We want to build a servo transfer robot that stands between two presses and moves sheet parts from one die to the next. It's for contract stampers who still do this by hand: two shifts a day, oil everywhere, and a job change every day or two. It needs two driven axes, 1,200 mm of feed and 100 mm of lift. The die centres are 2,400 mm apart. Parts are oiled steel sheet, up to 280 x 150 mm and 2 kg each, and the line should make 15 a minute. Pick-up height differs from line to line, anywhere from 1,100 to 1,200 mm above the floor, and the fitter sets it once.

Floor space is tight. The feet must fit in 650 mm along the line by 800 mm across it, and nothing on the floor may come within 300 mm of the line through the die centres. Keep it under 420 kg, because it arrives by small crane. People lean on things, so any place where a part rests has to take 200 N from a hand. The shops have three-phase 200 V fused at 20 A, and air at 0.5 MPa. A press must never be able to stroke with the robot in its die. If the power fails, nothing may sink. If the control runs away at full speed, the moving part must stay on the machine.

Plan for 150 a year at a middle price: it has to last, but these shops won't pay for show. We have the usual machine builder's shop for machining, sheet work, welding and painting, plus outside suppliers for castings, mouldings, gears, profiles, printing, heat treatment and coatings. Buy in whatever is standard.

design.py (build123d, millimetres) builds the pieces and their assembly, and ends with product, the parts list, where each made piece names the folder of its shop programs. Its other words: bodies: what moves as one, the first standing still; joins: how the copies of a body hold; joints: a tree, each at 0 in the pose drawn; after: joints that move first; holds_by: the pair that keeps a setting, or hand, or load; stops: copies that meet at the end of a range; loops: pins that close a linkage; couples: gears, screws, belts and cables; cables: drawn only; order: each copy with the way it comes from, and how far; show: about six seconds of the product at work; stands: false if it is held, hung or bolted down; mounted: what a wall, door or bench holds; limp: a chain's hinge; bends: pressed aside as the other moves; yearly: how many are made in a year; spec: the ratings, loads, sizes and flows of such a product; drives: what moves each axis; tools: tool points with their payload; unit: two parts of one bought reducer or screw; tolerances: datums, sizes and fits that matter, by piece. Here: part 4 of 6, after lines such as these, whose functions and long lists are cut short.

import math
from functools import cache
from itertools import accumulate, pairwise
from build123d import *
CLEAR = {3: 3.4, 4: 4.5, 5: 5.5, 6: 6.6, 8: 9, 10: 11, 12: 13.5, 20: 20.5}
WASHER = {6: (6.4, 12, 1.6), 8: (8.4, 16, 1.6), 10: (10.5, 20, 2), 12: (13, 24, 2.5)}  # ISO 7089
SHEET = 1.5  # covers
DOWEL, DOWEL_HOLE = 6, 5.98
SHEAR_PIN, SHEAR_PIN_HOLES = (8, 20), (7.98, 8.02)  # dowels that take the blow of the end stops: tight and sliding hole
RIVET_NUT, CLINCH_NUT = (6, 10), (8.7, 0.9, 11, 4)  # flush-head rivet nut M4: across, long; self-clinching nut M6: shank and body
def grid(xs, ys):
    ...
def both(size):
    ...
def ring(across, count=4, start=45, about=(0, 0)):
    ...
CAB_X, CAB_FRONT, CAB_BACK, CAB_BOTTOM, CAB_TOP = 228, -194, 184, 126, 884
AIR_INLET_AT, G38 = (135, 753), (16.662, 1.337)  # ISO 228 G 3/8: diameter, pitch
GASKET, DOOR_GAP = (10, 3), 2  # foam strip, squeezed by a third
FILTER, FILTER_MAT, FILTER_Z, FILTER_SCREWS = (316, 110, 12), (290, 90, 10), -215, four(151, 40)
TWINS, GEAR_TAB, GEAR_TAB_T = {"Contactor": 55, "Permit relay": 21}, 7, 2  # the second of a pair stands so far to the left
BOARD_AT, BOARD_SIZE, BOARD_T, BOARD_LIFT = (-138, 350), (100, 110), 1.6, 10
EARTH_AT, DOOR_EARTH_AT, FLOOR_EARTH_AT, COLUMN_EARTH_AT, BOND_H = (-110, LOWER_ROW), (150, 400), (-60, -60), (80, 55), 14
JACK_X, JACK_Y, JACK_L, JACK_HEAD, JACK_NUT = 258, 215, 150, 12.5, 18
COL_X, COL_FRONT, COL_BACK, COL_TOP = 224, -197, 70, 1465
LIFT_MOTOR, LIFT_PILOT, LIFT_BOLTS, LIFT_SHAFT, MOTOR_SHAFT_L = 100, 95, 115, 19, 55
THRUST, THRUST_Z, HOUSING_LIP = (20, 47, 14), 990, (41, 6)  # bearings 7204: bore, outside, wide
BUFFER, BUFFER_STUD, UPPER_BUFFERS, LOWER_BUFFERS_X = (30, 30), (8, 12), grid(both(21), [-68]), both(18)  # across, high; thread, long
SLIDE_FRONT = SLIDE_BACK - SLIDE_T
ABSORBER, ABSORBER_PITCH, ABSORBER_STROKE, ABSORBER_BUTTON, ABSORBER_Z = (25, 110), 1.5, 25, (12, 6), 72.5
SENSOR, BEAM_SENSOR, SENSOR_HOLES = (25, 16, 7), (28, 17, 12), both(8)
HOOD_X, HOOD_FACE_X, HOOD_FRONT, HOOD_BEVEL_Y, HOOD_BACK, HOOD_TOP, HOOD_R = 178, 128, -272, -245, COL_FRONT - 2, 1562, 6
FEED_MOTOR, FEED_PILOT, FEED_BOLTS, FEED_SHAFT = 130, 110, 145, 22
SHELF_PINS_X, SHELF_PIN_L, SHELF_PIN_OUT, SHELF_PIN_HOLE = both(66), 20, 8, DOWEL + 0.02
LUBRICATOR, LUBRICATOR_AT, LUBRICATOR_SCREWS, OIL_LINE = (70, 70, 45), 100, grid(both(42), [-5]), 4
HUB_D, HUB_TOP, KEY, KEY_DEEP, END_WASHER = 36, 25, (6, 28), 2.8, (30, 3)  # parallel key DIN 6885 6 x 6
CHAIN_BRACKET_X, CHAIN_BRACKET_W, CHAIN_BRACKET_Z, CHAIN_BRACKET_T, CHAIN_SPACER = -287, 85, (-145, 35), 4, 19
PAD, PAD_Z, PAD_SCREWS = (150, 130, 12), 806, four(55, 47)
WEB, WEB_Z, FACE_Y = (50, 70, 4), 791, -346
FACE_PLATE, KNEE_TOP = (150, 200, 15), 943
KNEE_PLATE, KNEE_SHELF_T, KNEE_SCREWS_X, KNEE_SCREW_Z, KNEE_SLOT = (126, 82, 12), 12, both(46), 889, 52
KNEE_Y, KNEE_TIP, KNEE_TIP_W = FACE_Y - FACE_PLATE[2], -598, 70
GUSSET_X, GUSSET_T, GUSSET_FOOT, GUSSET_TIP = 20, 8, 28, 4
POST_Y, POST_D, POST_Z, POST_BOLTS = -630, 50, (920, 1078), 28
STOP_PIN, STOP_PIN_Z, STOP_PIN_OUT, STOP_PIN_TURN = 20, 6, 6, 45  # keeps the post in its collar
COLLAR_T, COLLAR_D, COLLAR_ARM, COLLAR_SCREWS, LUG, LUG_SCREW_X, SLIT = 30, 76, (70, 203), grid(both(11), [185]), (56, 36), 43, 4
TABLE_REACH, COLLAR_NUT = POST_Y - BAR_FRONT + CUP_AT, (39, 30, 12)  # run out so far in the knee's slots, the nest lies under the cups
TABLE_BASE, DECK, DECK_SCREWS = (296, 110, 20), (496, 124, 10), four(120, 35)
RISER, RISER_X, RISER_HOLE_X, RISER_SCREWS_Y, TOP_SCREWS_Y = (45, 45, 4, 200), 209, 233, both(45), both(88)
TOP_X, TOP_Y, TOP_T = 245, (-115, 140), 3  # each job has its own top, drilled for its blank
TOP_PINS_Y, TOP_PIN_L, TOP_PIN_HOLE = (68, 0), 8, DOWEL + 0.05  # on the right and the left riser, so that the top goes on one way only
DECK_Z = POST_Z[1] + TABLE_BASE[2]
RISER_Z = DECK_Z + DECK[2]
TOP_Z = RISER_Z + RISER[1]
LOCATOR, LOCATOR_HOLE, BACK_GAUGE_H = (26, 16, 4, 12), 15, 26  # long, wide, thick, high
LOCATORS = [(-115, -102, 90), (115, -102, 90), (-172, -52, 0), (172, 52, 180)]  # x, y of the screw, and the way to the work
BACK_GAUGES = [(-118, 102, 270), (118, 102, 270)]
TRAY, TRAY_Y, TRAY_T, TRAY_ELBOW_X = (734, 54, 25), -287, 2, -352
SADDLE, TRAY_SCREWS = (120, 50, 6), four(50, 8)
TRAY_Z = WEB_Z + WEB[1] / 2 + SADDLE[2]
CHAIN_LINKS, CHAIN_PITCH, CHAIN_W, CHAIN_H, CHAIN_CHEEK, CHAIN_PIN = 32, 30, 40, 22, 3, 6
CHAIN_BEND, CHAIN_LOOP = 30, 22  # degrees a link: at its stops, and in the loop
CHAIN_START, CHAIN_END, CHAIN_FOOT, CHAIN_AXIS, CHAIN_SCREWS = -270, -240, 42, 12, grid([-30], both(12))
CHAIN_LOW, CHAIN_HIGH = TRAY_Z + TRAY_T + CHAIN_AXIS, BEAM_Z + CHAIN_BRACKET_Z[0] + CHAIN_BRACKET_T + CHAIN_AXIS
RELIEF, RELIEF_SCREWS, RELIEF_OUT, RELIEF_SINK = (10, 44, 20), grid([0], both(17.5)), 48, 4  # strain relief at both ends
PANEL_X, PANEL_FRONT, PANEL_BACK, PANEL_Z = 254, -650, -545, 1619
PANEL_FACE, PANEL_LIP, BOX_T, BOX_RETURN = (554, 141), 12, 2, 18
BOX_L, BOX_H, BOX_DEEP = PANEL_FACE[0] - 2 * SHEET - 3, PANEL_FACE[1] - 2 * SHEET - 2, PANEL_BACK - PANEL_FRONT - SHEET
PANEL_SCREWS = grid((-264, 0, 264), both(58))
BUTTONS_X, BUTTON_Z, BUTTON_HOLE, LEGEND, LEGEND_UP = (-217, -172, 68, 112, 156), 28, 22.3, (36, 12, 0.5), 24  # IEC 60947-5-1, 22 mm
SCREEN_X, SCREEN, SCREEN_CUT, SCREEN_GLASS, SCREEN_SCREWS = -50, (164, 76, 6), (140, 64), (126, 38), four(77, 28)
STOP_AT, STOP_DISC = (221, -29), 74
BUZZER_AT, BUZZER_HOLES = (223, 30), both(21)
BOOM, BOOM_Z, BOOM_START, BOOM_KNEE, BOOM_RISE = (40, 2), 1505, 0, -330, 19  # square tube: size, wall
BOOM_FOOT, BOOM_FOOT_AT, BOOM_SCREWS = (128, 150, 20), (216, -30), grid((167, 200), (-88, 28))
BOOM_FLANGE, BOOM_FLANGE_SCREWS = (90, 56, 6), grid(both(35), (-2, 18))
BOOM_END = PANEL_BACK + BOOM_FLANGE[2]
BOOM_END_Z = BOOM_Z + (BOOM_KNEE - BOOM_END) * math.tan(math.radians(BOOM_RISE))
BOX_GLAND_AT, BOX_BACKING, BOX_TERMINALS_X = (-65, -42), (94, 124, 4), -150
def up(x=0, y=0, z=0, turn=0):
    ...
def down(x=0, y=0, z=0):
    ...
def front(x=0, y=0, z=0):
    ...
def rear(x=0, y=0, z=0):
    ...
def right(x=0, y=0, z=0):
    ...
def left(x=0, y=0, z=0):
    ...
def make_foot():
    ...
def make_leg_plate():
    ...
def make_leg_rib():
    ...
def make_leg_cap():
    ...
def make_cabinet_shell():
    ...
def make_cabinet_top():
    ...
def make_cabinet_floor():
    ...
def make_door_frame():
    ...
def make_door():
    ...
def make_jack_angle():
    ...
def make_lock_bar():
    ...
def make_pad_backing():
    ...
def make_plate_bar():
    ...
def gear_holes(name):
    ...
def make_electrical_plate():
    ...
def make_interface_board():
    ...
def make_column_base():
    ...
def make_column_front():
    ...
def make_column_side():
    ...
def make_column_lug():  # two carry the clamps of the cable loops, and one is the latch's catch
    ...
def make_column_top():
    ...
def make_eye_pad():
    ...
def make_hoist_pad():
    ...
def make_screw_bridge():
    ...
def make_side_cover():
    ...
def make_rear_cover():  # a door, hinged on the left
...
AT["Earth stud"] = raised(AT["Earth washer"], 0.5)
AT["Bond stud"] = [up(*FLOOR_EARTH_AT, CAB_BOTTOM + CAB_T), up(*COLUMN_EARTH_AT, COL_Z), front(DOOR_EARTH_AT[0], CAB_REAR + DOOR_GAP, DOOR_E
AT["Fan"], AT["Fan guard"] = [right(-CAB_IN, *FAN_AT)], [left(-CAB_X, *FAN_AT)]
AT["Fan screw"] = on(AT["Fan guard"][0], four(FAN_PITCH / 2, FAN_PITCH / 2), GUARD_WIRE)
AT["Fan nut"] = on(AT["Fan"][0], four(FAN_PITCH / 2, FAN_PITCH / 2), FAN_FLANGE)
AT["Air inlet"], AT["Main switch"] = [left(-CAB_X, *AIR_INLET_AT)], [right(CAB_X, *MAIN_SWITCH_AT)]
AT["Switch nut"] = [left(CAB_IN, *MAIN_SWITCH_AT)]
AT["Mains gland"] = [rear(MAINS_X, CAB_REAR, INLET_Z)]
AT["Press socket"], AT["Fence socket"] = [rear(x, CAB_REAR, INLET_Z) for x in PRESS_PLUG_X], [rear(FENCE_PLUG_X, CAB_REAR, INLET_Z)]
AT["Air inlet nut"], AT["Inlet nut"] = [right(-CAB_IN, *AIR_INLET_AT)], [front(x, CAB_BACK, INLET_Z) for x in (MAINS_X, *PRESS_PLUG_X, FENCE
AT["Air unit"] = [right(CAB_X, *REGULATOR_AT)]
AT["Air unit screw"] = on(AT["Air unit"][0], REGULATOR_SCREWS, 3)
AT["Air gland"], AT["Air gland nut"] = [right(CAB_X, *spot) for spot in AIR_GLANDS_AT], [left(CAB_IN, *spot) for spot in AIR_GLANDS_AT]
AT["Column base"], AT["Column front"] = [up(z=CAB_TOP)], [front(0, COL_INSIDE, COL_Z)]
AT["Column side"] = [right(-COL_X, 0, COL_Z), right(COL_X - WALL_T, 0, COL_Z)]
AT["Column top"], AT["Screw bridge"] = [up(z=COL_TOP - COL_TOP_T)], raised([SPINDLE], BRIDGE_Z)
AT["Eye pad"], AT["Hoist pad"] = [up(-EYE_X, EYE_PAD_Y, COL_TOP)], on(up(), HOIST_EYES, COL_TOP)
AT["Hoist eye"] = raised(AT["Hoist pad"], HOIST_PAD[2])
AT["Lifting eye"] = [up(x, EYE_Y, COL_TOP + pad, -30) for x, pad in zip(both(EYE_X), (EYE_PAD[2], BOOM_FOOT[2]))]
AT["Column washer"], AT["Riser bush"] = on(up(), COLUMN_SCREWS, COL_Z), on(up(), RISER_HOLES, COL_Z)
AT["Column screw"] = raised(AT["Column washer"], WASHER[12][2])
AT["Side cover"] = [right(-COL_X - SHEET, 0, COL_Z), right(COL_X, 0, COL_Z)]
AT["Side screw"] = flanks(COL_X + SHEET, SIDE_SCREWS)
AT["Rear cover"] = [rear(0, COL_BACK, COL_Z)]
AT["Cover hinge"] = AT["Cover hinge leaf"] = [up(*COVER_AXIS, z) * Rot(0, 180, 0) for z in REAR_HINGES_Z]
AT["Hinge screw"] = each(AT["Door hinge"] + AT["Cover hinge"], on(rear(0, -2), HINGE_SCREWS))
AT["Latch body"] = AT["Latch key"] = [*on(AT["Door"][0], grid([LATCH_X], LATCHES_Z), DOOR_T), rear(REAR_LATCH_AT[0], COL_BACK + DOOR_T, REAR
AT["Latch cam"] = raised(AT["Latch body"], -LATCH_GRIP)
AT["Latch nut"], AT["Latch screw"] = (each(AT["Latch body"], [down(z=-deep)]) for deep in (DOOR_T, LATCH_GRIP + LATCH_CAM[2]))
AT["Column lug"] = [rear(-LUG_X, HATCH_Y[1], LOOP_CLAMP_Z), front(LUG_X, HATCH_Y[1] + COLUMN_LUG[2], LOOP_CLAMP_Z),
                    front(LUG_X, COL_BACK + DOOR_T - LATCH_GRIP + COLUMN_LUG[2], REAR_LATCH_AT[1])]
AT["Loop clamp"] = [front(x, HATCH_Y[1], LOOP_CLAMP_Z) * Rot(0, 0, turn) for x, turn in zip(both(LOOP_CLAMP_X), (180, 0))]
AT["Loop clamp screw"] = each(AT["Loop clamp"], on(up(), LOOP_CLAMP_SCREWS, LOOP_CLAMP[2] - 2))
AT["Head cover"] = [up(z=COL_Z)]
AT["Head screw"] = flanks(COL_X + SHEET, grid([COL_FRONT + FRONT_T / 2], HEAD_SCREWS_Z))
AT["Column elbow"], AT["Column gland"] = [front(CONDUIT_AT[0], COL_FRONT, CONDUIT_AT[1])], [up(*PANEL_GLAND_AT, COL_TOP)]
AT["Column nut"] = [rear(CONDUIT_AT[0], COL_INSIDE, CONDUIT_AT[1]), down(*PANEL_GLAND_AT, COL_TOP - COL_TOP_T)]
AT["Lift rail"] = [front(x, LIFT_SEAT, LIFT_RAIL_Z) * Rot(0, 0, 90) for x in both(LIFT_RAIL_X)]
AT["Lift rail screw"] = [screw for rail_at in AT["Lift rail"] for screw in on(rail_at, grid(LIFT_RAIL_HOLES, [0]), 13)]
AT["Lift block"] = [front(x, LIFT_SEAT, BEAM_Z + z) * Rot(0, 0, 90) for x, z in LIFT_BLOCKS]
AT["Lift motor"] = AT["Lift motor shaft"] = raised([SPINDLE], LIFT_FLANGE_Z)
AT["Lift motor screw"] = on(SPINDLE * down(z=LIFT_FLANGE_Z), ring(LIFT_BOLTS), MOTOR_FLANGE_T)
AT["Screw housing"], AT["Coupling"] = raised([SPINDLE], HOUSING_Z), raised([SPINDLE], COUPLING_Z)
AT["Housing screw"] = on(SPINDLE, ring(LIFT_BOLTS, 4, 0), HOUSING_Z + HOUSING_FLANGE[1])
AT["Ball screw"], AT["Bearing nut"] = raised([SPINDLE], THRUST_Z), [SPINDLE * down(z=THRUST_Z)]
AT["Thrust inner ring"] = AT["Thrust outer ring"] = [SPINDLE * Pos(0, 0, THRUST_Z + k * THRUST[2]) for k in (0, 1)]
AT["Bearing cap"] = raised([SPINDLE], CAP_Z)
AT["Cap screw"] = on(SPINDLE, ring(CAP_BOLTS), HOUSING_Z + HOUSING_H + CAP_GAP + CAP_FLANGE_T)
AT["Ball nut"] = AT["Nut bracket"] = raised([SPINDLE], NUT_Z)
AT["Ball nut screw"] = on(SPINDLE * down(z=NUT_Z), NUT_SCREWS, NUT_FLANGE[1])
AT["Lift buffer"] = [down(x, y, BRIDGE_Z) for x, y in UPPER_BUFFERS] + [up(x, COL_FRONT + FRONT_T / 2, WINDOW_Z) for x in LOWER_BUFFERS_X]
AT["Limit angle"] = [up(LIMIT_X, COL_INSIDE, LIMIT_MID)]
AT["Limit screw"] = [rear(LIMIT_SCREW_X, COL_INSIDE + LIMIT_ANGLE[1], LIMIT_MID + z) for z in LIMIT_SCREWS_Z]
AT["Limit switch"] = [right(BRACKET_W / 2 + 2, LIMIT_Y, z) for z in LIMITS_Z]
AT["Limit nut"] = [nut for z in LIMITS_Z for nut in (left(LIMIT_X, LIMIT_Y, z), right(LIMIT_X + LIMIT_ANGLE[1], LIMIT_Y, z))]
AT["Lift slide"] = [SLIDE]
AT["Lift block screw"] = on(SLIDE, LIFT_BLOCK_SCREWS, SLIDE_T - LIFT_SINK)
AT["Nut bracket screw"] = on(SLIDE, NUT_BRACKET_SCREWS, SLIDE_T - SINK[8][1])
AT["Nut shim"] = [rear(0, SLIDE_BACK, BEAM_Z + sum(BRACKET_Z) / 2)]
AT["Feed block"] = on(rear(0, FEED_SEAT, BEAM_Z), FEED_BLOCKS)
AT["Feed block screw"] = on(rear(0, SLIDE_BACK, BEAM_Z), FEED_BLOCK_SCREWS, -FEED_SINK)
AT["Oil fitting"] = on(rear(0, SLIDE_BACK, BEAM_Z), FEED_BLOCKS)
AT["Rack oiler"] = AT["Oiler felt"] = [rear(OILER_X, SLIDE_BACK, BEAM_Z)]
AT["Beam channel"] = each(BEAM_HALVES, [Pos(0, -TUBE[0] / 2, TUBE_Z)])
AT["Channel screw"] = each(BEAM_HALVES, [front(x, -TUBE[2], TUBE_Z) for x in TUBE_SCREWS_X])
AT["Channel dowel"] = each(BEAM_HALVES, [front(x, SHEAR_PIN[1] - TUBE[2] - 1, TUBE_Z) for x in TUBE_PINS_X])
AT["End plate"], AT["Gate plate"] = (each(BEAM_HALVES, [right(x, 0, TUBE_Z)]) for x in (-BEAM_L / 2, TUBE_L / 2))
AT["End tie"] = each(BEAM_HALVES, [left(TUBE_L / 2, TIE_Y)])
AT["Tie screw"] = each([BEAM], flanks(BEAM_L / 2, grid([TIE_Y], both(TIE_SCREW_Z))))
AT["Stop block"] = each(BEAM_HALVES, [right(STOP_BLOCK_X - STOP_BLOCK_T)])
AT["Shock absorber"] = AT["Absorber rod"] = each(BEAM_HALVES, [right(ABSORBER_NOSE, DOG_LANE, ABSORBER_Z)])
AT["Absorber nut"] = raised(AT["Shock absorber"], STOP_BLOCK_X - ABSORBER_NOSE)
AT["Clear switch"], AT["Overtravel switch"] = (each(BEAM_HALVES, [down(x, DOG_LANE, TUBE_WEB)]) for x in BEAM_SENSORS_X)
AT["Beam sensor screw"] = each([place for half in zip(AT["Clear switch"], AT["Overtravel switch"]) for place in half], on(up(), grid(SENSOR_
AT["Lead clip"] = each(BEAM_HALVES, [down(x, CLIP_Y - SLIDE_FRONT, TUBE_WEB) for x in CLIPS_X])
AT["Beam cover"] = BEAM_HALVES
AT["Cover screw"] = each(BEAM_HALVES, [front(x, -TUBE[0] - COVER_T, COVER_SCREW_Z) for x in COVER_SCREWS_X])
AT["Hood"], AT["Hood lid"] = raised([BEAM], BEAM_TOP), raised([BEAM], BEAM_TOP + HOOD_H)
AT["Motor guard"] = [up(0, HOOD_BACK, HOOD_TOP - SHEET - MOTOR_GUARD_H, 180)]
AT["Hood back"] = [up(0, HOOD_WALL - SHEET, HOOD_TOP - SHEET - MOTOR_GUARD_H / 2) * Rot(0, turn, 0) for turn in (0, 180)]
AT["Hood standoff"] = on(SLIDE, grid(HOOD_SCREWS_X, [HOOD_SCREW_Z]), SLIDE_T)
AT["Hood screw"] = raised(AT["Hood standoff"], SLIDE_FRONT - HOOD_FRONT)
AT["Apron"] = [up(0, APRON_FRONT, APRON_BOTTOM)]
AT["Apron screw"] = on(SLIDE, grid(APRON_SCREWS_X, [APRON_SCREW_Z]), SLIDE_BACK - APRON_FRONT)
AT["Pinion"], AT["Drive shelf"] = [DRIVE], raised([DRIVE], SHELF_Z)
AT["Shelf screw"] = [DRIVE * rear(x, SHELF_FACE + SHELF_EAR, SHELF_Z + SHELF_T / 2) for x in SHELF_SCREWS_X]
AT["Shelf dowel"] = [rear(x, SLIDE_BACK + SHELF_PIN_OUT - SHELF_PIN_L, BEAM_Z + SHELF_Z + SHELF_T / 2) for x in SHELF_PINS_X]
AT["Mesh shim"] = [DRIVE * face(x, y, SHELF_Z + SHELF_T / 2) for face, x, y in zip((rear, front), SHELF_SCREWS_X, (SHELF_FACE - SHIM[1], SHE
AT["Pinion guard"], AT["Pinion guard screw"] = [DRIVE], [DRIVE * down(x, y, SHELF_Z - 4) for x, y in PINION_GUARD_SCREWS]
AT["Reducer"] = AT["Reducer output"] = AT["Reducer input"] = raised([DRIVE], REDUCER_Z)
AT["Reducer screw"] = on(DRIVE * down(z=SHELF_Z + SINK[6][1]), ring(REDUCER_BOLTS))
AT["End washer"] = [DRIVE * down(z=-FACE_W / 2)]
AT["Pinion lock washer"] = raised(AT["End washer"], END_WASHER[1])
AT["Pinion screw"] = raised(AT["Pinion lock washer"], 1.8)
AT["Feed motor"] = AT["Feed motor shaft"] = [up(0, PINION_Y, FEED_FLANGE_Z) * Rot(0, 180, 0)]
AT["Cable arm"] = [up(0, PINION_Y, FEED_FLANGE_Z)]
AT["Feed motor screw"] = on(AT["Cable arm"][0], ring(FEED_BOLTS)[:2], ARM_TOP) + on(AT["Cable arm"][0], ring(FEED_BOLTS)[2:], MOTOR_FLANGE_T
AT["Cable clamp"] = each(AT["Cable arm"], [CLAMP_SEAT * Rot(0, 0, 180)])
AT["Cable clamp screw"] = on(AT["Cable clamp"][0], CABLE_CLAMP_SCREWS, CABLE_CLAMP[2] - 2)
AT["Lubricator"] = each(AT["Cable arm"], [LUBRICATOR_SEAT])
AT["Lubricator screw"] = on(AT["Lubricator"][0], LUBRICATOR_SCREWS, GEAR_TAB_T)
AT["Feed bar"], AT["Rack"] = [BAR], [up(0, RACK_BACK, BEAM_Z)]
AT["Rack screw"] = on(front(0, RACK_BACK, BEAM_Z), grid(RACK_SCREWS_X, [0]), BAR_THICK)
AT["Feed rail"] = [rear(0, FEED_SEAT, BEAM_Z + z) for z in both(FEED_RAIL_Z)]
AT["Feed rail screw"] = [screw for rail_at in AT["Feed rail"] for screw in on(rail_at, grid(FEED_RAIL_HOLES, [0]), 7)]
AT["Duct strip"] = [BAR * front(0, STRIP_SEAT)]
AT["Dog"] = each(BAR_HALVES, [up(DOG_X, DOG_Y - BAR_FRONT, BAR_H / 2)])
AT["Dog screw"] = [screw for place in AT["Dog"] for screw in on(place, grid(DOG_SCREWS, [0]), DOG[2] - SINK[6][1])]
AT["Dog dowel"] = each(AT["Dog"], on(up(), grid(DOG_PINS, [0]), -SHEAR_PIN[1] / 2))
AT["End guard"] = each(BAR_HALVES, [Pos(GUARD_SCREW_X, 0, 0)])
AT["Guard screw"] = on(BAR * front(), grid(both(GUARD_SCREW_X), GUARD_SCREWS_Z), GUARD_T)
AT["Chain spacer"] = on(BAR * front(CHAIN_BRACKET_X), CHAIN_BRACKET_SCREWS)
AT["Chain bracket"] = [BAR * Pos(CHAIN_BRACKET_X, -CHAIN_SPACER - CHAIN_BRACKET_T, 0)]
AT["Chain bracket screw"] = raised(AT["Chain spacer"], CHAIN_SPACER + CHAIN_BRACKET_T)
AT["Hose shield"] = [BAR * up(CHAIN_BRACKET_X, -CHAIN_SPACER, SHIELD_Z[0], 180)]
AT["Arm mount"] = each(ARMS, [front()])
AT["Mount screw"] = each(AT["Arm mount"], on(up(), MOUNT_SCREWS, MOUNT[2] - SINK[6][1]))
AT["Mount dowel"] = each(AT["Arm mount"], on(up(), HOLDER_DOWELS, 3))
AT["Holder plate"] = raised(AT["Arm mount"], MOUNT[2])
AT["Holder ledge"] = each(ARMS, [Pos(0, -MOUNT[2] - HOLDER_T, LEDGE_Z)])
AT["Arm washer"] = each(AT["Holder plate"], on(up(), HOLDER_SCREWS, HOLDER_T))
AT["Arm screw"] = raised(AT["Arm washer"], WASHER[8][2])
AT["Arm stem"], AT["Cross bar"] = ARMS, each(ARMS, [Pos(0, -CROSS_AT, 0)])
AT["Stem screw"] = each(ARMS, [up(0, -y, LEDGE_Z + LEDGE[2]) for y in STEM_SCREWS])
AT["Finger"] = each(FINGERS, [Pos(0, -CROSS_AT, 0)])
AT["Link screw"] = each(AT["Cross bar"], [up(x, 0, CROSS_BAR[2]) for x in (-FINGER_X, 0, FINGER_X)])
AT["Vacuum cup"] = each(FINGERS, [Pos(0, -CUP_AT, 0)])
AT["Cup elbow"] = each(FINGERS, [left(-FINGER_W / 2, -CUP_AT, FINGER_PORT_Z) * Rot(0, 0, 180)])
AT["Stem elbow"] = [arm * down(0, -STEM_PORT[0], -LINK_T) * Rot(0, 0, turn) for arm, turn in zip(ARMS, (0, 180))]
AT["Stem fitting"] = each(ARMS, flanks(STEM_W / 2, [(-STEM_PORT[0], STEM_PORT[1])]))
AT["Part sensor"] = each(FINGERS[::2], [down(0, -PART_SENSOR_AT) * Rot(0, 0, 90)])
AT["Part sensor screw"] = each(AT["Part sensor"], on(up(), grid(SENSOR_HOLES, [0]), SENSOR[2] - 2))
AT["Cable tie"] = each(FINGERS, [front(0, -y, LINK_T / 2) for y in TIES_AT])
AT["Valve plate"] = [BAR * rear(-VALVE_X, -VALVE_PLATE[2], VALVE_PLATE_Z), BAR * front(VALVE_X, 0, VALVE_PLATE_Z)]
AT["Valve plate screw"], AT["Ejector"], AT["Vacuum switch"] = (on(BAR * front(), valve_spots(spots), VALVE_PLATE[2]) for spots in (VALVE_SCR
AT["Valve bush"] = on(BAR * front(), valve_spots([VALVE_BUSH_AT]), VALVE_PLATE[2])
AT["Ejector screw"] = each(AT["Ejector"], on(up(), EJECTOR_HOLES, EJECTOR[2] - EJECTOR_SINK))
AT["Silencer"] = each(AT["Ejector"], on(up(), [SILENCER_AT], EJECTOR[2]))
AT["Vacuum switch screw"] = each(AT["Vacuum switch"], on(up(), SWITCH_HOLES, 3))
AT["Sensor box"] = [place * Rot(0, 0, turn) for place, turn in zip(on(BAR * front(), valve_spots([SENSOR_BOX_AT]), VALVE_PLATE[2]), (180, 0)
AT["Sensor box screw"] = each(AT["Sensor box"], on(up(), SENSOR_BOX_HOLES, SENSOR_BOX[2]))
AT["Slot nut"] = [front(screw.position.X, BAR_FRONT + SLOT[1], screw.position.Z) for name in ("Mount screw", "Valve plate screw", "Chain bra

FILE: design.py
AT["Table pad"], AT["Table web"], AT["Table face"] = [front(0, CAB_FRONT, PAD_Z)], [front(0, CAB_FRONT - PAD[2], WEB_Z)], [front(0, FACE_Y, KNEE_TOP)]
AT["Pad screw"] = on(AT["Table pad"][0], PAD_SCREWS, PAD[2])
AT["Knee plate"], AT["Knee shelf"] = [front(0, KNEE_Y, KNEE_TOP - KNEE_SHELF_T)], [up(0, KNEE_Y, KNEE_TOP - KNEE_SHELF_T)]
AT["Knee gusset"] = [left(x, KNEE_Y - KNEE_PLATE[2], KNEE_TOP - KNEE_SHELF_T) for x in (-GUSSET_X, GUSSET_X + GUSSET_T)]
AT["Knee washer"] = [front(x, KNEE_Y - KNEE_PLATE[2], KNEE_SCREW_Z) for x in KNEE_SCREWS_X]
AT["Knee screw"] = raised(AT["Knee washer"], WASHER[12][2])
AT["Collar arm"], AT["Table post"], AT["Table base"], AT["Table deck"], AT["Table top"] = (raised([TABLE], z) for z in (KNEE_TOP, *POST_Z, DECK_Z, TOP_Z))
AT["Collar screw"] = on(TABLE, COLLAR_SCREWS, KNEE_TOP + COLLAR_T)
AT["Collar nut"] = [TABLE * Pos(0, COLLAR_SCREWS[0][1], KNEE_TOP - KNEE_SHELF_T - COLLAR_NUT[2])]
AT["Stop pin"] = [TABLE * up(turn=STOP_PIN_TURN) * right(POST_D / 2 + STOP_PIN_OUT - STOP_PIN, 0, POST_Z[0] + STOP_PIN_Z)]
AT["Clamp screw"] = [TABLE * front(LUG_SCREW_X, -LUG[1] / 2, KNEE_TOP + COLLAR_T / 2)]
AT["Post screw"], AT["Deck screw"] = on(TABLE, ring(POST_BOLTS, 3, 90), DECK_Z), on(TABLE, DECK_SCREWS, RISER_Z)
AT["Table riser"] = each(TABLE_SIDES, [up(RISER_X, 0, RISER_Z)])
AT["Riser screw"] = on(TABLE, grid(both(RISER_HOLE_X), RISER_SCREWS_Y), RISER_Z + RISER[2])
AT["Clamp lever"], AT["Top screw"] = (each(TABLE_SIDES, [up(RISER_HOLE_X, y, TOP_Z + TOP_T)]) for y in TOP_SCREWS_Y)
AT["Top nut"] = [TABLE * down(x, y, TOP_Z - RISER[2]) for x, y in grid(both(RISER_HOLE_X), TOP_SCREWS_Y)]
AT["Top dowel"] = on(TABLE, zip((RISER_HOLE_X, -RISER_HOLE_X), TOP_PINS_Y), TOP_Z - RISER[2])
AT["Locator"], AT["Back gauge"] = ([TABLE * up(x, y, TOP_Z + TOP_T, turn) for x, y, turn in spots] for spots in (LOCATORS, BACK_GAUGES))
AT["Locator screw"] = raised(AT["Locator"] + AT["Back gauge"], LOCATOR[2])
AT["Locator nut"] = [TABLE * down(x, y, TOP_Z) for x, y, _ in LOCATORS + BACK_GAUGES]
AT["Chain tray"], AT["Tray saddle"] = [up(0, TRAY_Y, TRAY_Z)], [up(0, TRAY_Y, TRAY_Z - SADDLE[2])]
AT["Tray screw"] = on(AT["Chain tray"][0], TRAY_SCREWS, TRAY_T)
AT["Tray elbow"], AT["Tray nut"] = [down(TRAY_ELBOW_X, TRAY_Y, TRAY_Z) * Rot(0, 0, 90)], [up(TRAY_ELBOW_X, TRAY_Y, TRAY_Z + TRAY_T)]


def chain_headings(feed=0, lift=0):
    """The slope of each link: the chain lies in the tray, turns up in an arc, runs straight, and levels out toward the bar in a second arc."""
    radius = CHAIN_PITCH / math.radians(CHAIN_LOOP)
    end = aim = Vector(CHAIN_END + feed, CHAIN_HIGH + lift)
    for _ in range(6):  # each link is a chord of its arc
        spare, rise = CHAIN_LINKS * CHAIN_PITCH - math.pi * radius - aim.X + CHAIN_START, aim.Y - CHAIN_LOW - 2 * radius
        beyond = (spare ** 2 - rise ** 2) / (2 * spare)
        lying, slope = (aim.X + beyond - CHAIN_START) / CHAIN_PITCH, math.degrees(math.atan2(rise, -beyond))
        headings = [max(0, min(CHAIN_LOOP * (k + 0.5 - lying), slope), 180 - CHAIN_LOOP * (CHAIN_LINKS - k - 0.5)) for k in range(CHAIN_LINKS)]
        aim = aim + end - chain_pins(headings)[-1]
    return headings


def chain_pins(headings):
    links = [Vector(CHAIN_PITCH, 0).rotate(Axis.Z, heading) for heading in headings]
    return list(accumulate(links, initial=Vector(CHAIN_START, CHAIN_LOW)))


def chain_turns(feed=0, lift=0):
    return [b - a for a, b in pairwise([0, *chain_headings(feed, lift)])]


PINS = chain_pins(chain_headings())
AT["Chain link"] = [Location((pin.X, TRAY_Y, pin.Y), (0, -heading, 0)) for pin, heading in zip(PINS, chain_headings())]
AT["Chain anchor"], AT["Chain end"] = [up(CHAIN_START - CHAIN_PITCH, TRAY_Y, CHAIN_LOW)], [Location((CHAIN_END, TRAY_Y, CHAIN_HIGH), (0, 180, 0))]

AT["Chain anchor screw"], AT["Chain end screw"] = (on(up(x, TRAY_Y, z), CHAIN_SCREWS, 2 - CHAIN_AXIS) for x, z in ((CHAIN_START, CHAIN_LOW), (CHAIN_END, CHAIN_HIGH)))
AT["Chain anchor nut"] = on(down(CHAIN_START, TRAY_Y, TRAY_Z), CHAIN_SCREWS)
AT["Strain relief"] = [up(x - RELIEF_OUT, TRAY_Y, z - CHAIN_AXIS) for x, z in ((CHAIN_START, CHAIN_LOW), (CHAIN_END, CHAIN_HIGH))]
AT["Relief screw"] = each(AT["Strain relief"], on(up(), RELIEF_SCREWS, RELIEF[2] - RELIEF_SINK))

AT["Boom foot"], AT["Boom screw"] = [up(*BOOM_FOOT_AT, COL_TOP)], on(up(), BOOM_SCREWS, COL_TOP + BOOM_FOOT[2])
AT["Boom tube"], AT["Boom plug"] = [up(PANEL_X, BOOM_START, BOOM_Z, -90)], [rear(PANEL_X, BOOM_START, BOOM_Z)]
AT["Boom strut"] = [up(PANEL_X, BOOM_KNEE, BOOM_Z, -90) * Rot(0, -BOOM_RISE, 0)]
AT["Boom flange"] = [front(PANEL_X, BOOM_END, BOOM_END_Z)]
AT["Panel box"], AT["Panel face"] = [up(PANEL_X, PANEL_BACK, PANEL_Z)], [PANEL]
AT["Panel end"] = [right(PANEL_X + x, PANEL_BACK - BOX_DEEP / 2, PANEL_Z) for x in (-BOX_L / 2, BOX_L / 2 - BOX_T)]
AT["Box backing"] = [front(PANEL_X, PANEL_BACK - BOX_T, PANEL_Z)]
AT["Box screw"] = on(AT["Boom flange"][0], BOOM_FLANGE_SCREWS, BOOM_FLANGE[2] + BOX_T + BOX_BACKING[2])
AT["Panel terminals"] = [front(PANEL_X + BOX_TERMINALS_X, PANEL_BACK - BOX_T, PANEL_Z)]
AT["Terminal screw"] = on(AT["Panel terminals"][0], gear_holes("Panel terminals"), GEAR_TAB_T)
GLAND_X, GLAND_Z = PANEL_X + BOX_GLAND_AT[0], PANEL_Z + BOX_GLAND_AT[1]
AT["Panel gland"], AT["Panel gland nut"] = [rear(GLAND_X, PANEL_BACK, GLAND_Z)], [front(GLAND_X, PANEL_BACK - BOX_T, GLAND_Z)]
AT["Panel screw"], AT["Panel nut"] = on(PANEL, PANEL_SCREWS), on(PANEL, PANEL_SCREWS, -SHEET - RIVET_NUT[1])
CONTROLS = ["Power lamp", "Mode selector", "White button", "Key switch", "Start button", "White button", "White button", "White button", "Fault lamp", "Reset button"]
AT.update({name: on(PANEL, [spot for spot, there in zip(BUTTONS, CONTROLS) if there == name]) for name in CONTROLS})
AT["Stop disc"], AT["Stop button"] = on(PANEL, [STOP_AT]), on(PANEL, [STOP_AT], 1)
AT["Button nut"] = [PANEL * down(x, y, -SHEET) for x, y in BUTTONS + [STOP_AT]]
AT["Legend plate"] = on(PANEL * Pos(0, LEGEND_UP), BUTTONS)
AT["Touch panel"], AT["Screen"] = on(PANEL, [(SCREEN_X, 0)]), on(PANEL, [(SCREEN_X, 0)], SCREEN[2] - 2)
AT["Screen screw"] = on(PANEL * down(SCREEN_X, 0, -SHEET), SCREEN_SCREWS)
AT["Buzzer"], AT["Buzzer screw"] = [PANEL * down(*BUZZER_AT, -SHEET)], on(PANEL * Pos(*BUZZER_AT), grid(BUZZER_HOLES, [0]))

# Screws on the slide, the beam, the bar and the lift drive are set with medium threadlocker.
BLACK_SCREWS = {
    "Leg screw": "ISO4762 M12x35", "Column screw": "ISO4762 M12x30", "Lift rail screw": "ISO4762 M6x25", "Lift motor screw": "ISO4762 M8x20", "Housing screw": "ISO4762 M8x25",
    "Cap screw": "ISO4762 M5x16", "Ball nut screw": "ISO4762 M6x25", "Limit screw": "ISO4762 M5x16", "Lift block screw": "ISO4762 M6x16",
    "Nut bracket screw": "ISO4762 M8x30", "Feed block screw": "ISO4762 M5x16", "Channel screw": "ISO4762 M8x20", "Shelf screw": "ISO4762 M8x40", "Reducer screw": "ISO4762 M6x20",
    "Pinion screw": "ISO4762 M6x16", "Feed motor screw": "ISO4762 M8x25", "Rack screw": "ISO4762 M6x16", "Feed rail screw": "ISO4762 M5x16", "Dog screw": "ISO4762 M6x35",
    "Guard screw": "ISO7380 M6x10", "Chain bracket screw": "ISO7380 M6x30", "Mount screw": "ISO4762 M6x12", "Stem screw": "ISO7380 M6x20", "Pad screw": "ISO4762 M12x30",
    "Knee screw": "ISO4762 M12x30", "Collar screw": "ISO4762 M10x55", "Clamp screw": "ISO4762 M10x35", "Post screw": "ISO4762 M8x35", "Deck screw": "ISO4762 M8x25",
    "Riser screw": "ISO4762 M8x12", "Locator screw": "ISO4762 M6x16", "Tray screw": "ISO7380 M5x8", "Chain anchor screw": "ISO7380 M4x8", "Chain end screw": "ISO7380 M4x6",
    "Pinion guard screw": "ISO7380 M4x12", "Cable clamp screw": "ISO7380 M4x20", "Loop clamp screw": "ISO7380 M4x20", "Relief screw": "ISO7380 M4x20",
    "Boom screw": "ISO4762 M8x30", "Panel screw": "ISO7380 M4x8"}
BRIGHT_SCREWS = {
    "Jack screw": f"ISO4017 M20x{JACK_L}", "Hinge screw": "ISO7380 M4x10", "Latch screw": "ISO7380 M5x8", "Filter screw": "ISO7380 M4x10", "Plate screw": "ISO7380 M6x12",
    "Gear screw": "ISO7380 M4x6", "Resistor screw": "ISO7380 M4x6", "Board screw": "ISO7380 M3x6", "Fan screw": "ISO7380 M4x16", "Side screw": "ISO7380 M4x8",
    "Air unit screw": "ISO7380 M4x8", "Head screw": "ISO7380 M4x10", "Tie screw": "ISO7380 M4x10", "Beam sensor screw": "ISO7380 M3x14", "Cover screw": "ISO7380 M6x10",
    "Hood screw": "ISO7380 M5x10", "Apron screw": "ISO7380 M5x10", "Lubricator screw": "ISO7380 M4x6", "Arm screw": "ISO4762 M8x20", "Link screw": "ISO7380 M8x35",
    "Part sensor screw": "ISO7380 M3x12", "Valve plate screw": "ISO7380 M6x12", "Ejector screw": "ISO7380 M4x25", "Vacuum switch screw": "ISO7380 M3x6",
    "Sensor box screw": "ISO7380 M3x20", "Top screw": "ISO7380 M6x16", "Box screw": "ISO7380 M6x12", "Terminal screw": "ISO7380 M4x6", "Screen screw": "ISO7380 M3x6",
    "Buzzer screw": "ISO7380 M3x6"}
SCREWS = BLACK_SCREWS | BRIGHT_SCREWS

if __name__ == "__main__":
    assembly = Compound(children=[
        *[at * make_foot() for at in AT["Foot"]],  # Foot
        *[at * make_leg_plate() for at in AT["Leg plate"]],  # Leg plate
        *[at * make_leg_rib() for at in AT["Leg rib"]],  # Leg rib
        *[at * make_leg_cap() for at in AT["Leg cap"]],  # Leg cap
        *[at * make_ring(*WASHER[12]) for at in AT["Anchor washer"]],  # Anchor washer
        *[at * make_nut(12, 18, 10.8) for at in AT["Anchor nut"]],  # Anchor nut
        *[at * make_anchor() for at in AT["Anchor"]],  # Anchor
        *[at * make_nut(20, 30, JACK_NUT) for at in AT["Jack nut"]],  # Jack nut
        *[at * make_screw(SCREWS["Jack screw"]) for at in AT["Jack screw"]],  # Jack screw
        *[at * make_ring(*WASHER[12]) for at in AT["Leg washer"]],  # Leg washer
        *[at * make_screw(SCREWS["Leg screw"]) for at in AT["Leg screw"]],  # Leg screw
        AT["Cabinet shell"][0] * make_cabinet_shell(),  # Cabinet shell-1
        AT["Cabinet floor"][0] * make_cabinet_floor(),  # Cabinet floor-1
        AT["Cabinet top"][0] * make_cabinet_top(),  # Cabinet top-1
        AT["Door frame"][0] * make_door_frame(),  # Door frame-1
        *[at * make_jack_angle() for at in AT["Jack angle"]],  # Jack angle
        *[at * make_lock_bar() for at in AT["Lock bar"]],  # Lock bar
        AT["Pad backing"][0] * make_pad_backing(),  # Pad backing-1
        *[at * make_plate_bar() for at in AT["Plate bar"]],  # Plate bar
        AT["Door"][0] * make_door(),  # Door-1
        AT["Door gasket"][0] * make_door_gasket(),  # Door gasket-1
        *[at * make_hinge_frame(DOOR_GAP) for at in AT["Door hinge"]],  # Door hinge
        *[at * make_hinge_leaf() for at in AT["Door hinge leaf"]],  # Door hinge leaf
        AT["Filter frame"][0] * make_filter_frame(),  # Filter frame-1
        AT["Filter mat"][0] * make_tile(*FILTER_MAT),  # Filter mat-1
        *[at * make_screw(SCREWS["Filter screw"]) for at in AT["Filter screw"]],  # Filter screw
        AT["Electrical plate"][0] * make_electrical_plate(),  # Electrical plate-1
        *[at * make_screw(SCREWS["Plate screw"]) for at in AT["Plate screw"]],  # Plate screw
        AT["Braking resistor"][0] * make_switchgear("Braking resistor"),  # Braking resistor-1
        *[at * make_screw(SCREWS["Resistor screw"]) for at in AT["Resistor screw"]],  # Resistor screw
        AT["Feed amplifier"][0] * make_switchgear("Feed amplifier"),  # Feed amplifier-1
        AT["Lift amplifier"][0] * make_switchgear("Lift amplifier"),  # Lift amplifier-1
        AT["Motion controller"][0] * make_switchgear("Motion controller"),  # Motion controller-1
        AT["Power supply"][0] * make_switchgear("Power supply"),  # Power supply-1
        AT["Breaker"][0] * make_switchgear("Breaker"),  # Breaker-1
        AT["Control breaker"][0] * make_switchgear("Control breaker"),  # Control breaker-1
        AT["Noise filter"][0] * make_switchgear("Noise filter"),  # Noise filter-1
        *[at * make_switchgear("Contactor") for at in AT["Contactor"]],  # Contactor
        AT["Safety relay"][0] * make_switchgear("Safety relay"),  # Safety relay-1
        *[at * make_switchgear("Permit relay") for at in AT["Permit relay"]],  # Permit relay
        AT["Terminal block"][0] * make_switchgear("Terminal block"),  # Terminal block-1
        *[at * make_screw(SCREWS["Gear screw"]) for at in AT["Gear screw"]],  # Gear screw
        *[at * make_standoff(3, 5.5, BOARD_LIFT, 5) for at in AT["Board standoff"]],  # Board standoff
        AT["Interface board"][0] * make_interface_board(),  # Interface board-1
        *[at * make_screw(SCREWS["Board screw"]) for at in AT["Board screw"]],  # Board screw
        AT["Earth washer"][0] * make_ring(4.3, 8, 0.5),  # Earth washer-1
        AT["Earth stud"][0] * make_standoff(4, 10, 14, 6),  # Earth stud-1
        *[at * make_ring(5, 12, BOND_H) for at in AT["Bond stud"]],  # Bond stud
        AT["Fan"][0] * make_fan(),  # Fan-1
        AT["Fan guard"][0] * make_fan_guard(),  # Fan guard-1
        *[at * make_screw(SCREWS["Fan screw"]) for at in AT["Fan screw"]],  # Fan screw
        *[at * make_nut(4, 7, 3.2) for at in AT["Fan nut"]],  # Fan nut
        AT["Air inlet"][0] * make_air_inlet(),  # Air inlet-1
        AT["Main switch"][0] * make_main_switch(),  # Main switch-1
        AT["Switch nut"][0] * make_ring(22, 30, 6),  # Switch nut-1
        AT["Mains gland"][0] * make_gland(12),  # Mains gland-1
        *[at * make_press_socket() for at in AT["Press socket"]],  # Press socket
        AT["Fence socket"][0] * make_press_socket(),  # Fence socket-1
        AT["Air inlet nut"][0] * make_nut(G38[0], 22, 6),  # Air inlet nut-1
        *[at * make_nut(20, 26, 5) for at in AT["Inlet nut"]],  # Inlet nut
        AT["Air unit"][0] * make_regulator(),  # Air unit-1
        *[at * make_screw(SCREWS["Air unit screw"]) for at in AT["Air unit screw"]],  # Air unit screw
        *[at * make_gland(12) for at in AT["Air gland"]],  # Air gland
        *[at * make_nut(20, 26, 5) for at in AT["Air gland nut"]],  # Air gland nut
        AT["Column base"][0] * make_column_base(),  # Column base-1
        AT["Column front"][0] * make_column_front(),  # Column front-1
        *[at * make_column_side() for at in AT["Column side"]],  # Column side
        AT["Column top"][0] * make_column_top(),  # Column top-1
        AT["Screw bridge"][0] * make_screw_bridge(),  # Screw bridge-1
        AT["Eye pad"][0] * make_eye_pad(),  # Eye pad-1
        *[at * make_lifting_eye(12) for at in AT["Lifting eye"]],  # Lifting eye
        *[at * make_hoist_pad() for at in AT["Hoist pad"]],  # Hoist pad
        *[at * make_lifting_eye(16) for at in AT["Hoist eye"]],  # Hoist eye
        *[at * make_column_lug() for at in AT["Column lug"]],  # Column lug
        *[at * make_loop_clamp() for at in AT["Loop clamp"]],  # Loop clamp
        *[at * make_screw(SCREWS["Loop clamp screw"]) for at in AT["Loop clamp screw"]],  # Loop clamp screw
        *[at * make_ring(*WASHER[12]) for at in AT["Column washer"]],  # Column washer
        *[at * make_riser_bush() for at in AT["Riser bush"]],  # Riser bush
        *[at * make_screw(SCREWS["Column screw"]) for at in AT["Column screw"]],  # Column screw
        *[at * make_side_cover() for at in AT["Side cover"]],  # Side cover
        *[at * make_screw(SCREWS["Side screw"]) for at in AT["Side screw"]],  # Side screw
        AT["Rear cover"][0] * make_rear_cover(),  # Rear cover-1
        *[at * make_hinge_frame(0) for at in AT["Cover hinge"]],  # Cover hinge
        *[at * make_hinge_leaf() for at in AT["Cover hinge leaf"]],  # Cover hinge leaf
        *[at * make_screw(SCREWS["Hinge screw"]) for at in AT["Hinge screw"]],  # Hinge screw
        *[at * make_latch_body() for at in AT["Latch body"]],  # Latch body
        *[at * make_latch_key() for at in AT["Latch key"]],  # Latch key
        *[at * make_latch_cam() for at in AT["Latch cam"]],  # Latch cam
        *[at * make_ring(22, 30, 6) for at in AT["Latch nut"]],  # Latch nut
        *[at * make_screw(SCREWS["Latch screw"]) for at in AT["Latch screw"]],  # Latch screw
        AT["Head cover"][0] * make_head_cover(),  # Head cover-1
        *[at * make_screw(SCREWS["Head screw"]) for at in AT["Head screw"]],  # Head screw
        AT["Column elbow"][0] * make_conduit_elbow(28),  # Column elbow-1
        AT["Column gland"][0] * make_gland(20),  # Column gland-1
        *[at * make_nut(20, 26, 5) for at in AT["Column nut"]],  # Column nut
        *[at * make_lift_rail() for at in AT["Lift rail"]],  # Lift rail
        *[at * make_screw(SCREWS["Lift rail screw"]) for at in AT["Lift rail screw"]],  # Lift rail screw
        *[at * make_lift_block() for at in AT["Lift block"]],  # Lift block
        AT["Lift motor"][0] * make_lift_motor(),  # Lift motor-1
        AT["Lift motor shaft"][0] * make_motor_shaft(LIFT_SHAFT),  # Lift motor shaft-1
        *[at * make_screw(SCREWS["Lift motor screw"]) for at in AT["Lift motor screw"]],  # Lift motor screw
        AT["Screw housing"][0] * make_screw_housing(),  # Screw housing-1
        AT["Coupling"][0] * make_coupling(),  # Coupling-1
        *[at * make_screw(SCREWS["Housing screw"]) for at in AT["Housing screw"]],  # Housing screw
        AT["Ball screw"][0] * make_ball_screw(),  # Ball screw-1
        AT["Bearing nut"][0] * make_ring(20, 32, 6),  # Bearing nut-1
        *[at * make_ring(THRUST[0], 33.4, THRUST[2]) for at in AT["Thrust inner ring"]],  # Thrust inner ring
        *[at * make_ring(33.5, *THRUST[1:]) for at in AT["Thrust outer ring"]],  # Thrust outer ring
        AT["Bearing cap"][0] * make_bearing_cap(),  # Bearing cap-1
        *[at * make_screw(SCREWS["Cap screw"]) for at in AT["Cap screw"]],  # Cap screw
        AT["Ball nut"][0] * make_ball_nut(),  # Ball nut-1
        AT["Nut bracket"][0] * make_nut_bracket(),  # Nut bracket-1
        *[at * make_screw(SCREWS["Ball nut screw"]) for at in AT["Ball nut screw"]],  # Ball nut screw
        *[at * make_buffer(*BUFFER, *BUFFER_STUD) for at in AT["Lift buffer"]],  # Lift buffer
        AT["Limit angle"][0] * make_limit_angle(),  # Limit angle-1
        *[at * make_screw(SCREWS["Limit screw"]) for at in AT["Limit screw"]],  # Limit screw
        *[at * make_limit_switch() for at in AT["Limit switch"]],  # Limit switch
        *[at * make_nut(12, 18, 6) for at in AT["Limit nut"]],  # Limit nut
        AT["Lift slide"][0] * make_lift_slide(),  # Lift slide-1
        *[at * make_screw(SCREWS["Lift block screw"]) for at in AT["Lift block screw"]],  # Lift block screw
        *[at * make_screw(SCREWS["Nut bracket screw"]) for at in AT["Nut bracket screw"]],  # Nut bracket screw
        AT["Nut shim"][0] * make_nut_shim(),  # Nut shim-1
        *[at * make_feed_block() for at in AT["Feed block"]],  # Feed block
        *[at * make_screw(SCREWS["Feed block screw"]) for at in AT["Feed block screw"]],  # Feed block screw

        *[at * make_straight_fitting(OIL_LINE) for at in AT["Oil fitting"]],  # Oil fitting
        AT["Rack oiler"][0] * make_rack_oiler(),  # Rack oiler-1
        AT["Oiler felt"][0] * make_oiler_felt(),  # Oiler felt-1
        *[at * make_beam_channel() for at in AT["Beam channel"]],  # Beam channel
        *[at * make_screw(SCREWS["Channel screw"]) for at in AT["Channel screw"]],  # Channel screw
        *[at * make_pin(*SHEAR_PIN) for at in AT["Channel dowel"]],  # Channel dowel
        *[at * make_end_plate() for at in AT["End plate"]],  # End plate
        *[at * make_gate_plate() for at in AT["Gate plate"]],  # Gate plate
        *[at * make_end_tie() for at in AT["End tie"]],  # End tie
        *[at * make_screw(SCREWS["Tie screw"]) for at in AT["Tie screw"]],  # Tie screw
        *[at * make_stop_block() for at in AT["Stop block"]],  # Stop block
        *[at * make_shock_absorber() for at in AT["Shock absorber"]],  # Shock absorber
        *[at * make_absorber_rod() for at in AT["Absorber rod"]],  # Absorber rod
        *[at * make_ring(ABSORBER[0], 32, 8) for at in AT["Absorber nut"]],  # Absorber nut
        *[at * make_sensor(BEAM_SENSOR) for at in AT["Clear switch"]],  # Clear switch
        *[at * make_sensor(BEAM_SENSOR) for at in AT["Overtravel switch"]],  # Overtravel switch
        *[at * make_screw(SCREWS["Beam sensor screw"]) for at in AT["Beam sensor screw"]],  # Beam sensor screw
        *[at * make_lead_clip() for at in AT["Lead clip"]],  # Lead clip
        *[at * make_beam_cover() for at in AT["Beam cover"]],  # Beam cover
        *[at * make_screw(SCREWS["Cover screw"]) for at in AT["Cover screw"]],  # Cover screw
        AT["Hood"][0] * make_hood(),  # Hood-1
        AT["Hood lid"][0] * make_hood_lid(),  # Hood lid-1
        AT["Motor guard"][0] * make_motor_guard(),  # Motor guard-1
        *[at * make_hood_back() for at in AT["Hood back"]],  # Hood back
        *[at * make_standoff(5, 8, SLIDE_FRONT - HOOD_FRONT - SHEET, 8) for at in AT["Hood standoff"]],  # Hood standoff
        *[at * make_screw(SCREWS["Hood screw"]) for at in AT["Hood screw"]],  # Hood screw
        AT["Apron"][0] * make_apron(),  # Apron-1
        *[at * make_screw(SCREWS["Apron screw"]) for at in AT["Apron screw"]],  # Apron screw
        AT["Pinion"][0] * make_pinion(),  # Pinion-1
        AT["Drive shelf"][0] * make_drive_shelf(),  # Drive shelf-1
        *[at * make_screw(SCREWS["Shelf screw"]) for at in AT["Shelf screw"]],  # Shelf screw
        *[at * make_pin(DOWEL, SHELF_PIN_L) for at in AT["Shelf dowel"]],  # Shelf dowel
        *[at * make_mesh_shim() for at in AT["Mesh shim"]],  # Mesh shim
        AT["Pinion guard"][0] * make_pinion_guard(),  # Pinion guard-1
        *[at * make_screw(SCREWS["Pinion guard screw"]) for at in AT["Pinion guard screw"]],  # Pinion guard screw
        AT["Reducer"][0] * make_reducer(),  # Reducer-1
        AT["Reducer output"][0] * make_reducer_output(),  # Reducer output-1
        AT["Reducer input"][0] * make_reducer_input(),  # Reducer input-1
        *[at * make_screw(SCREWS["Reducer screw"]) for at in AT["Reducer screw"]],  # Reducer screw
        AT["End washer"][0] * make_ring(CLEAR[6], *END_WASHER),  # End washer-1
        AT["Pinion lock washer"][0] * make_ring(6.5, 10.8, 1.8),  # Pinion lock washer-1
        AT["Pinion screw"][0] * make_screw(SCREWS["Pinion screw"]),  # Pinion screw-1
        AT["Feed motor"][0] * make_feed_motor(),  # Feed motor-1
        AT["Feed motor shaft"][0] * make_motor_shaft(FEED_SHAFT),  # Feed motor shaft-1
        AT["Cable arm"][0] * make_cable_arm(),  # Cable arm-1
        *[at * make_screw(SCREWS["Feed motor screw"]) for at in AT["Feed motor screw"]],  # Feed motor screw
        AT["Cable clamp"][0] * make_cable_clamp(),  # Cable clamp-1
        *[at * make_screw(SCREWS["Cable clamp screw"]) for at in AT["Cable clamp screw"]],  # Cable clamp screw
        AT["Lubricator"][0] * make_lubricator(),  # Lubricator-1
        *[at * make_screw(SCREWS["Lubricator screw"]) for at in AT["Lubricator screw"]],  # Lubricator screw
        AT["Feed bar"][0] * make_feed_bar(),  # Feed bar-1
        AT["Rack"][0] * make_rack(),  # Rack-1
        *[at * make_screw(SCREWS["Rack screw"]) for at in AT["Rack screw"]],  # Rack screw
        *[at * make_feed_rail() for at in AT["Feed rail"]],  # Feed rail
        *[at * make_screw(SCREWS["Feed rail screw"]) for at in AT["Feed rail screw"]],  # Feed rail screw
        AT["Duct strip"][0] * make_duct_strip(),  # Duct strip-1
        *[at * make_dog() for at in AT["Dog"]],  # Dog
        *[at * make_screw(SCREWS["Dog screw"]) for at in AT["Dog screw"]],  # Dog screw
        *[at * make_pin(*SHEAR_PIN) for at in AT["Dog dowel"]],  # Dog dowel
        *[at * make_slot_nut() for at in AT["Slot nut"]],  # Slot nut
        *[at * make_end_guard() for at in AT["End guard"]],  # End guard
        *[at * make_screw(SCREWS["Guard screw"]) for at in AT["Guard screw"]],  # Guard screw
        *[at * make_ring(CLEAR[6], 12, CHAIN_SPACER) for at in AT["Chain spacer"]],  # Chain spacer
        AT["Chain bracket"][0] * make_chain_bracket(),  # Chain bracket-1
        *[at * make_screw(SCREWS["Chain bracket screw"]) for at in AT["Chain bracket screw"]],  # Chain bracket screw
        AT["Hose shield"][0] * make_hose_shield(),  # Hose shield-1
        *[at * make_arm_mount() for at in AT["Arm mount"]],  # Arm mount
        *[at * make_screw(SCREWS["Mount screw"]) for at in AT["Mount screw"]],  # Mount screw
        *[at * make_pin(DOWEL, 16) for at in AT["Mount dowel"]],  # Mount dowel
        *[at * make_holder_plate() for at in AT["Holder plate"]],  # Holder plate
        *[at * make_holder_ledge() for at in AT["Holder ledge"]],  # Holder ledge
        *[at * make_ring(*WASHER[8]) for at in AT["Arm washer"]],  # Arm washer
        *[at * make_screw(SCREWS["Arm screw"]) for at in AT["Arm screw"]],  # Arm screw
        *[at * make_arm_stem() for at in AT["Arm stem"]],  # Arm stem
        *[at * make_cross_bar() for at in AT["Cross bar"]],  # Cross bar
        *[at * make_screw(SCREWS["Stem screw"]) for at in AT["Stem screw"]],  # Stem screw
        *[at * make_finger() for at in AT["Finger"]],  # Finger
        *[at * make_screw(SCREWS["Link screw"]) for at in AT["Link screw"]],  # Link screw
        *[at * make_vacuum_cup() for at in AT["Vacuum cup"]],  # Vacuum cup
        *[at * make_elbow_fitting() for at in AT["Cup elbow"]],  # Cup elbow
        *[at * make_elbow_fitting() for at in AT["Stem elbow"]],  # Stem elbow
        *[at * make_straight_fitting() for at in AT["Stem fitting"]],  # Stem fitting
        *[at * make_sensor(SENSOR) for at in AT["Part sensor"]],  # Part sensor
        *[at * make_screw(SCREWS["Part sensor screw"]) for at in AT["Part sensor screw"]],  # Part sensor screw
        *[at * make_cable_tie() for at in AT["Cable tie"]],  # Cable tie
        *[at * make_valve_plate() for at in AT["Valve plate"]],  # Valve plate
        *[at * make_screw(SCREWS["Valve plate screw"]) for at in AT["Valve plate screw"]],  # Valve plate screw
        *[at * make_ejector() for at in AT["Ejector"]],  # Ejector
        *[at * make_vacuum_switch() for at in AT["Vacuum switch"]],  # Vacuum switch
        *[at * make_valve_bush() for at in AT["Valve bush"]],  # Valve bush
        *[at * make_screw(SCREWS["Ejector screw"]) for at in AT["Ejector screw"]],  # Ejector screw
        *[at * make_silencer() for at in AT["Silencer"]],  # Silencer
        *[at * make_screw(SCREWS["Vacuum switch screw"]) for at in AT["Vacuum switch screw"]],  # Vacuum switch screw
        *[at * make_sensor_box() for at in AT["Sensor box"]],  # Sensor box
        *[at * make_screw(SCREWS["Sensor box screw"]) for at in AT["Sensor box screw"]],  # Sensor box screw
        AT["Table pad"][0] * make_table_pad(),  # Table pad-1
        AT["Table web"][0] * make_table_web(),  # Table web-1
        AT["Table face"][0] * make_table_face(),  # Table face-1
        *[at * make_screw(SCREWS["Pad screw"]) for at in AT["Pad screw"]],  # Pad screw
        AT["Knee plate"][0] * make_knee_plate(),  # Knee plate-1
        AT["Knee shelf"][0] * make_knee_shelf(),  # Knee shelf-1
        *[at * make_knee_gusset() for at in AT["Knee gusset"]],  # Knee gusset
        *[at * make_ring(*WASHER[12]) for at in AT["Knee washer"]],  # Knee washer
        *[at * make_screw(SCREWS["Knee screw"]) for at in AT["Knee screw"]],  # Knee screw
        AT["Collar arm"][0] * make_collar_arm(),  # Collar arm-1
        AT["Table post"][0] * make_table_post(),  # Table post-1
        AT["Table base"][0] * make_table_base(),  # Table base-1
        AT["Table deck"][0] * make_table_deck(),  # Table deck-1
        AT["Table top"][0] * make_table_top(),  # Table top-1
        *[at * make_screw(SCREWS["Collar screw"]) for at in AT["Collar screw"]],  # Collar screw
        AT["Collar nut"][0] * make_collar_nut(),  # Collar nut-1
        AT["Stop pin"][0] * make_pin(DOWEL, STOP_PIN),  # Stop pin-1
        AT["Clamp screw"][0] * make_screw(SCREWS["Clamp screw"]),  # Clamp screw-1
        *[at * make_screw(SCREWS["Post screw"]) for at in AT["Post screw"]],  # Post screw
        *[at * make_screw(SCREWS["Deck screw"]) for at in AT["Deck screw"]],  # Deck screw
        *[at * make_table_riser() for at in AT["Table riser"]],  # Table riser
        *[at * make_screw(SCREWS["Riser screw"]) for at in AT["Riser screw"]],  # Riser screw
        *[at * make_clamp_lever() for at in AT["Clamp lever"]],  # Clamp lever
        *[at * make_screw(SCREWS["Top screw"]) for at in AT["Top screw"]],  # Top screw
        *[at * make_clinch_nut() for at in AT["Top nut"]],  # Top nut
        *[at * make_pin(DOWEL, TOP_PIN_L) for at in AT["Top dowel"]],  # Top dowel
        *[at * make_locator() for at in AT["Locator"]],  # Locator
        *[at * make_back_gauge() for at in AT["Back gauge"]],  # Back gauge
        *[at * make_screw(SCREWS["Locator screw"]) for at in AT["Locator screw"]],  # Locator screw
        *[at * make_nut(6, 10, 5.2) for at in AT["Locator nut"]],  # Locator nut
        AT["Chain tray"][0] * make_chain_tray(),  # Chain tray-1
        AT["Tray saddle"][0] * make_tray_saddle(),  # Tray saddle-1
        *[at * make_screw(SCREWS["Tray screw"]) for at in AT["Tray screw"]],  # Tray screw
        AT["Tray elbow"][0] * make_conduit_elbow(9),  # Tray elbow-1
        AT["Tray nut"][0] * make_nut(20, 26, 5),  # Tray nut-1
        *[at * make_chain_link() for at in AT["Chain link"]],  # Chain link
        AT["Chain anchor"][0] * make_chain_link(pins=False),  # Chain anchor-1
        AT["Chain end"][0] * make_chain_link(eyes=False),  # Chain end-1
        *[at * make_screw(SCREWS["Chain anchor screw"]) for at in AT["Chain anchor screw"]],  # Chain anchor screw
        *[at * make_screw(SCREWS["Chain end screw"]) for at in AT["Chain end screw"]],  # Chain end screw
        *[at * make_nut(4, 7, 3.2) for at in AT["Chain anchor nut"]],  # Chain anchor nut
        *[at * make_strain_relief() for at in AT["Strain relief"]],  # Strain relief
        *[at * make_screw(SCREWS["Relief screw"]) for at in AT["Relief screw"]],  # Relief screw
        AT["Boom foot"][0] * make_boom_foot(),  # Boom foot-1
        *[at * make_screw(SCREWS["Boom screw"]) for at in AT["Boom screw"]],  # Boom screw
        AT["Boom tube"][0] * make_boom_tube(),  # Boom tube-1
        AT["Boom plug"][0] * make_tube_plug(),  # Boom plug-1
        AT["Boom strut"][0] * make_boom_strut(),  # Boom strut-1
        AT["Boom flange"][0] * make_boom_flange(),  # Boom flange-1
        AT["Panel box"][0] * make_panel_box(),  # Panel box-1
        AT["Panel face"][0] * make_panel_face(),  # Panel face-1
        *[at * make_panel_end() for at in AT["Panel end"]],  # Panel end
        AT["Box backing"][0] * make_box_backing(),  # Box backing-1
        *[at * make_screw(SCREWS["Box screw"]) for at in AT["Box screw"]],  # Box screw
        AT["Panel terminals"][0] * make_switchgear("Panel terminals"),  # Panel terminals-1
        *[at * make_screw(SCREWS["Terminal screw"]) for at in AT["Terminal screw"]],  # Terminal screw
        AT["Panel gland"][0] * make_gland(12),  # Panel gland-1
        AT["Panel gland nut"][0] * make_nut(20, 26, 5),  # Panel gland nut-1
        *[at * make_screw(SCREWS["Panel screw"]) for at in AT["Panel screw"]],  # Panel screw
        *[at * make_ring(4, *RIVET_NUT) for at in AT["Panel nut"]],  # Panel nut
        AT["Power lamp"][0] * make_button(),  # Power lamp-1
        AT["Mode selector"][0] * make_button("selector"),  # Mode selector-1
        *[at * make_button() for at in AT["White button"]],  # White button
        AT["Key switch"][0] * make_button("key"),  # Key switch-1
        AT["Start button"][0] * make_button(),  # Start button-1
        AT["Fault lamp"][0] * make_button(),  # Fault lamp-1
        AT["Reset button"][0] * make_button(),  # Reset button-1
        AT["Stop disc"][0] * make_ring(BUTTON_HOLE, STOP_DISC, 1),  # Stop disc-1
        AT["Stop button"][0] * make_button("stop"),  # Stop button-1
        *[at * make_ring(22, 30, 6) for at in AT["Button nut"]],  # Button nut
        *[at * make_tile(*LEGEND) for at in AT["Legend plate"]],  # Legend plate
        AT["Touch panel"][0] * make_touch_panel(),  # Touch panel-1
        AT["Screen"][0] * make_tile(*SCREEN_GLASS, 1),  # Screen-1
        *[at * make_screw(SCREWS["Screen screw"]) for at in AT["Screen screw"]],  # Screen screw
        AT["Buzzer"][0] * make_buzzer(),  # Buzzer-1
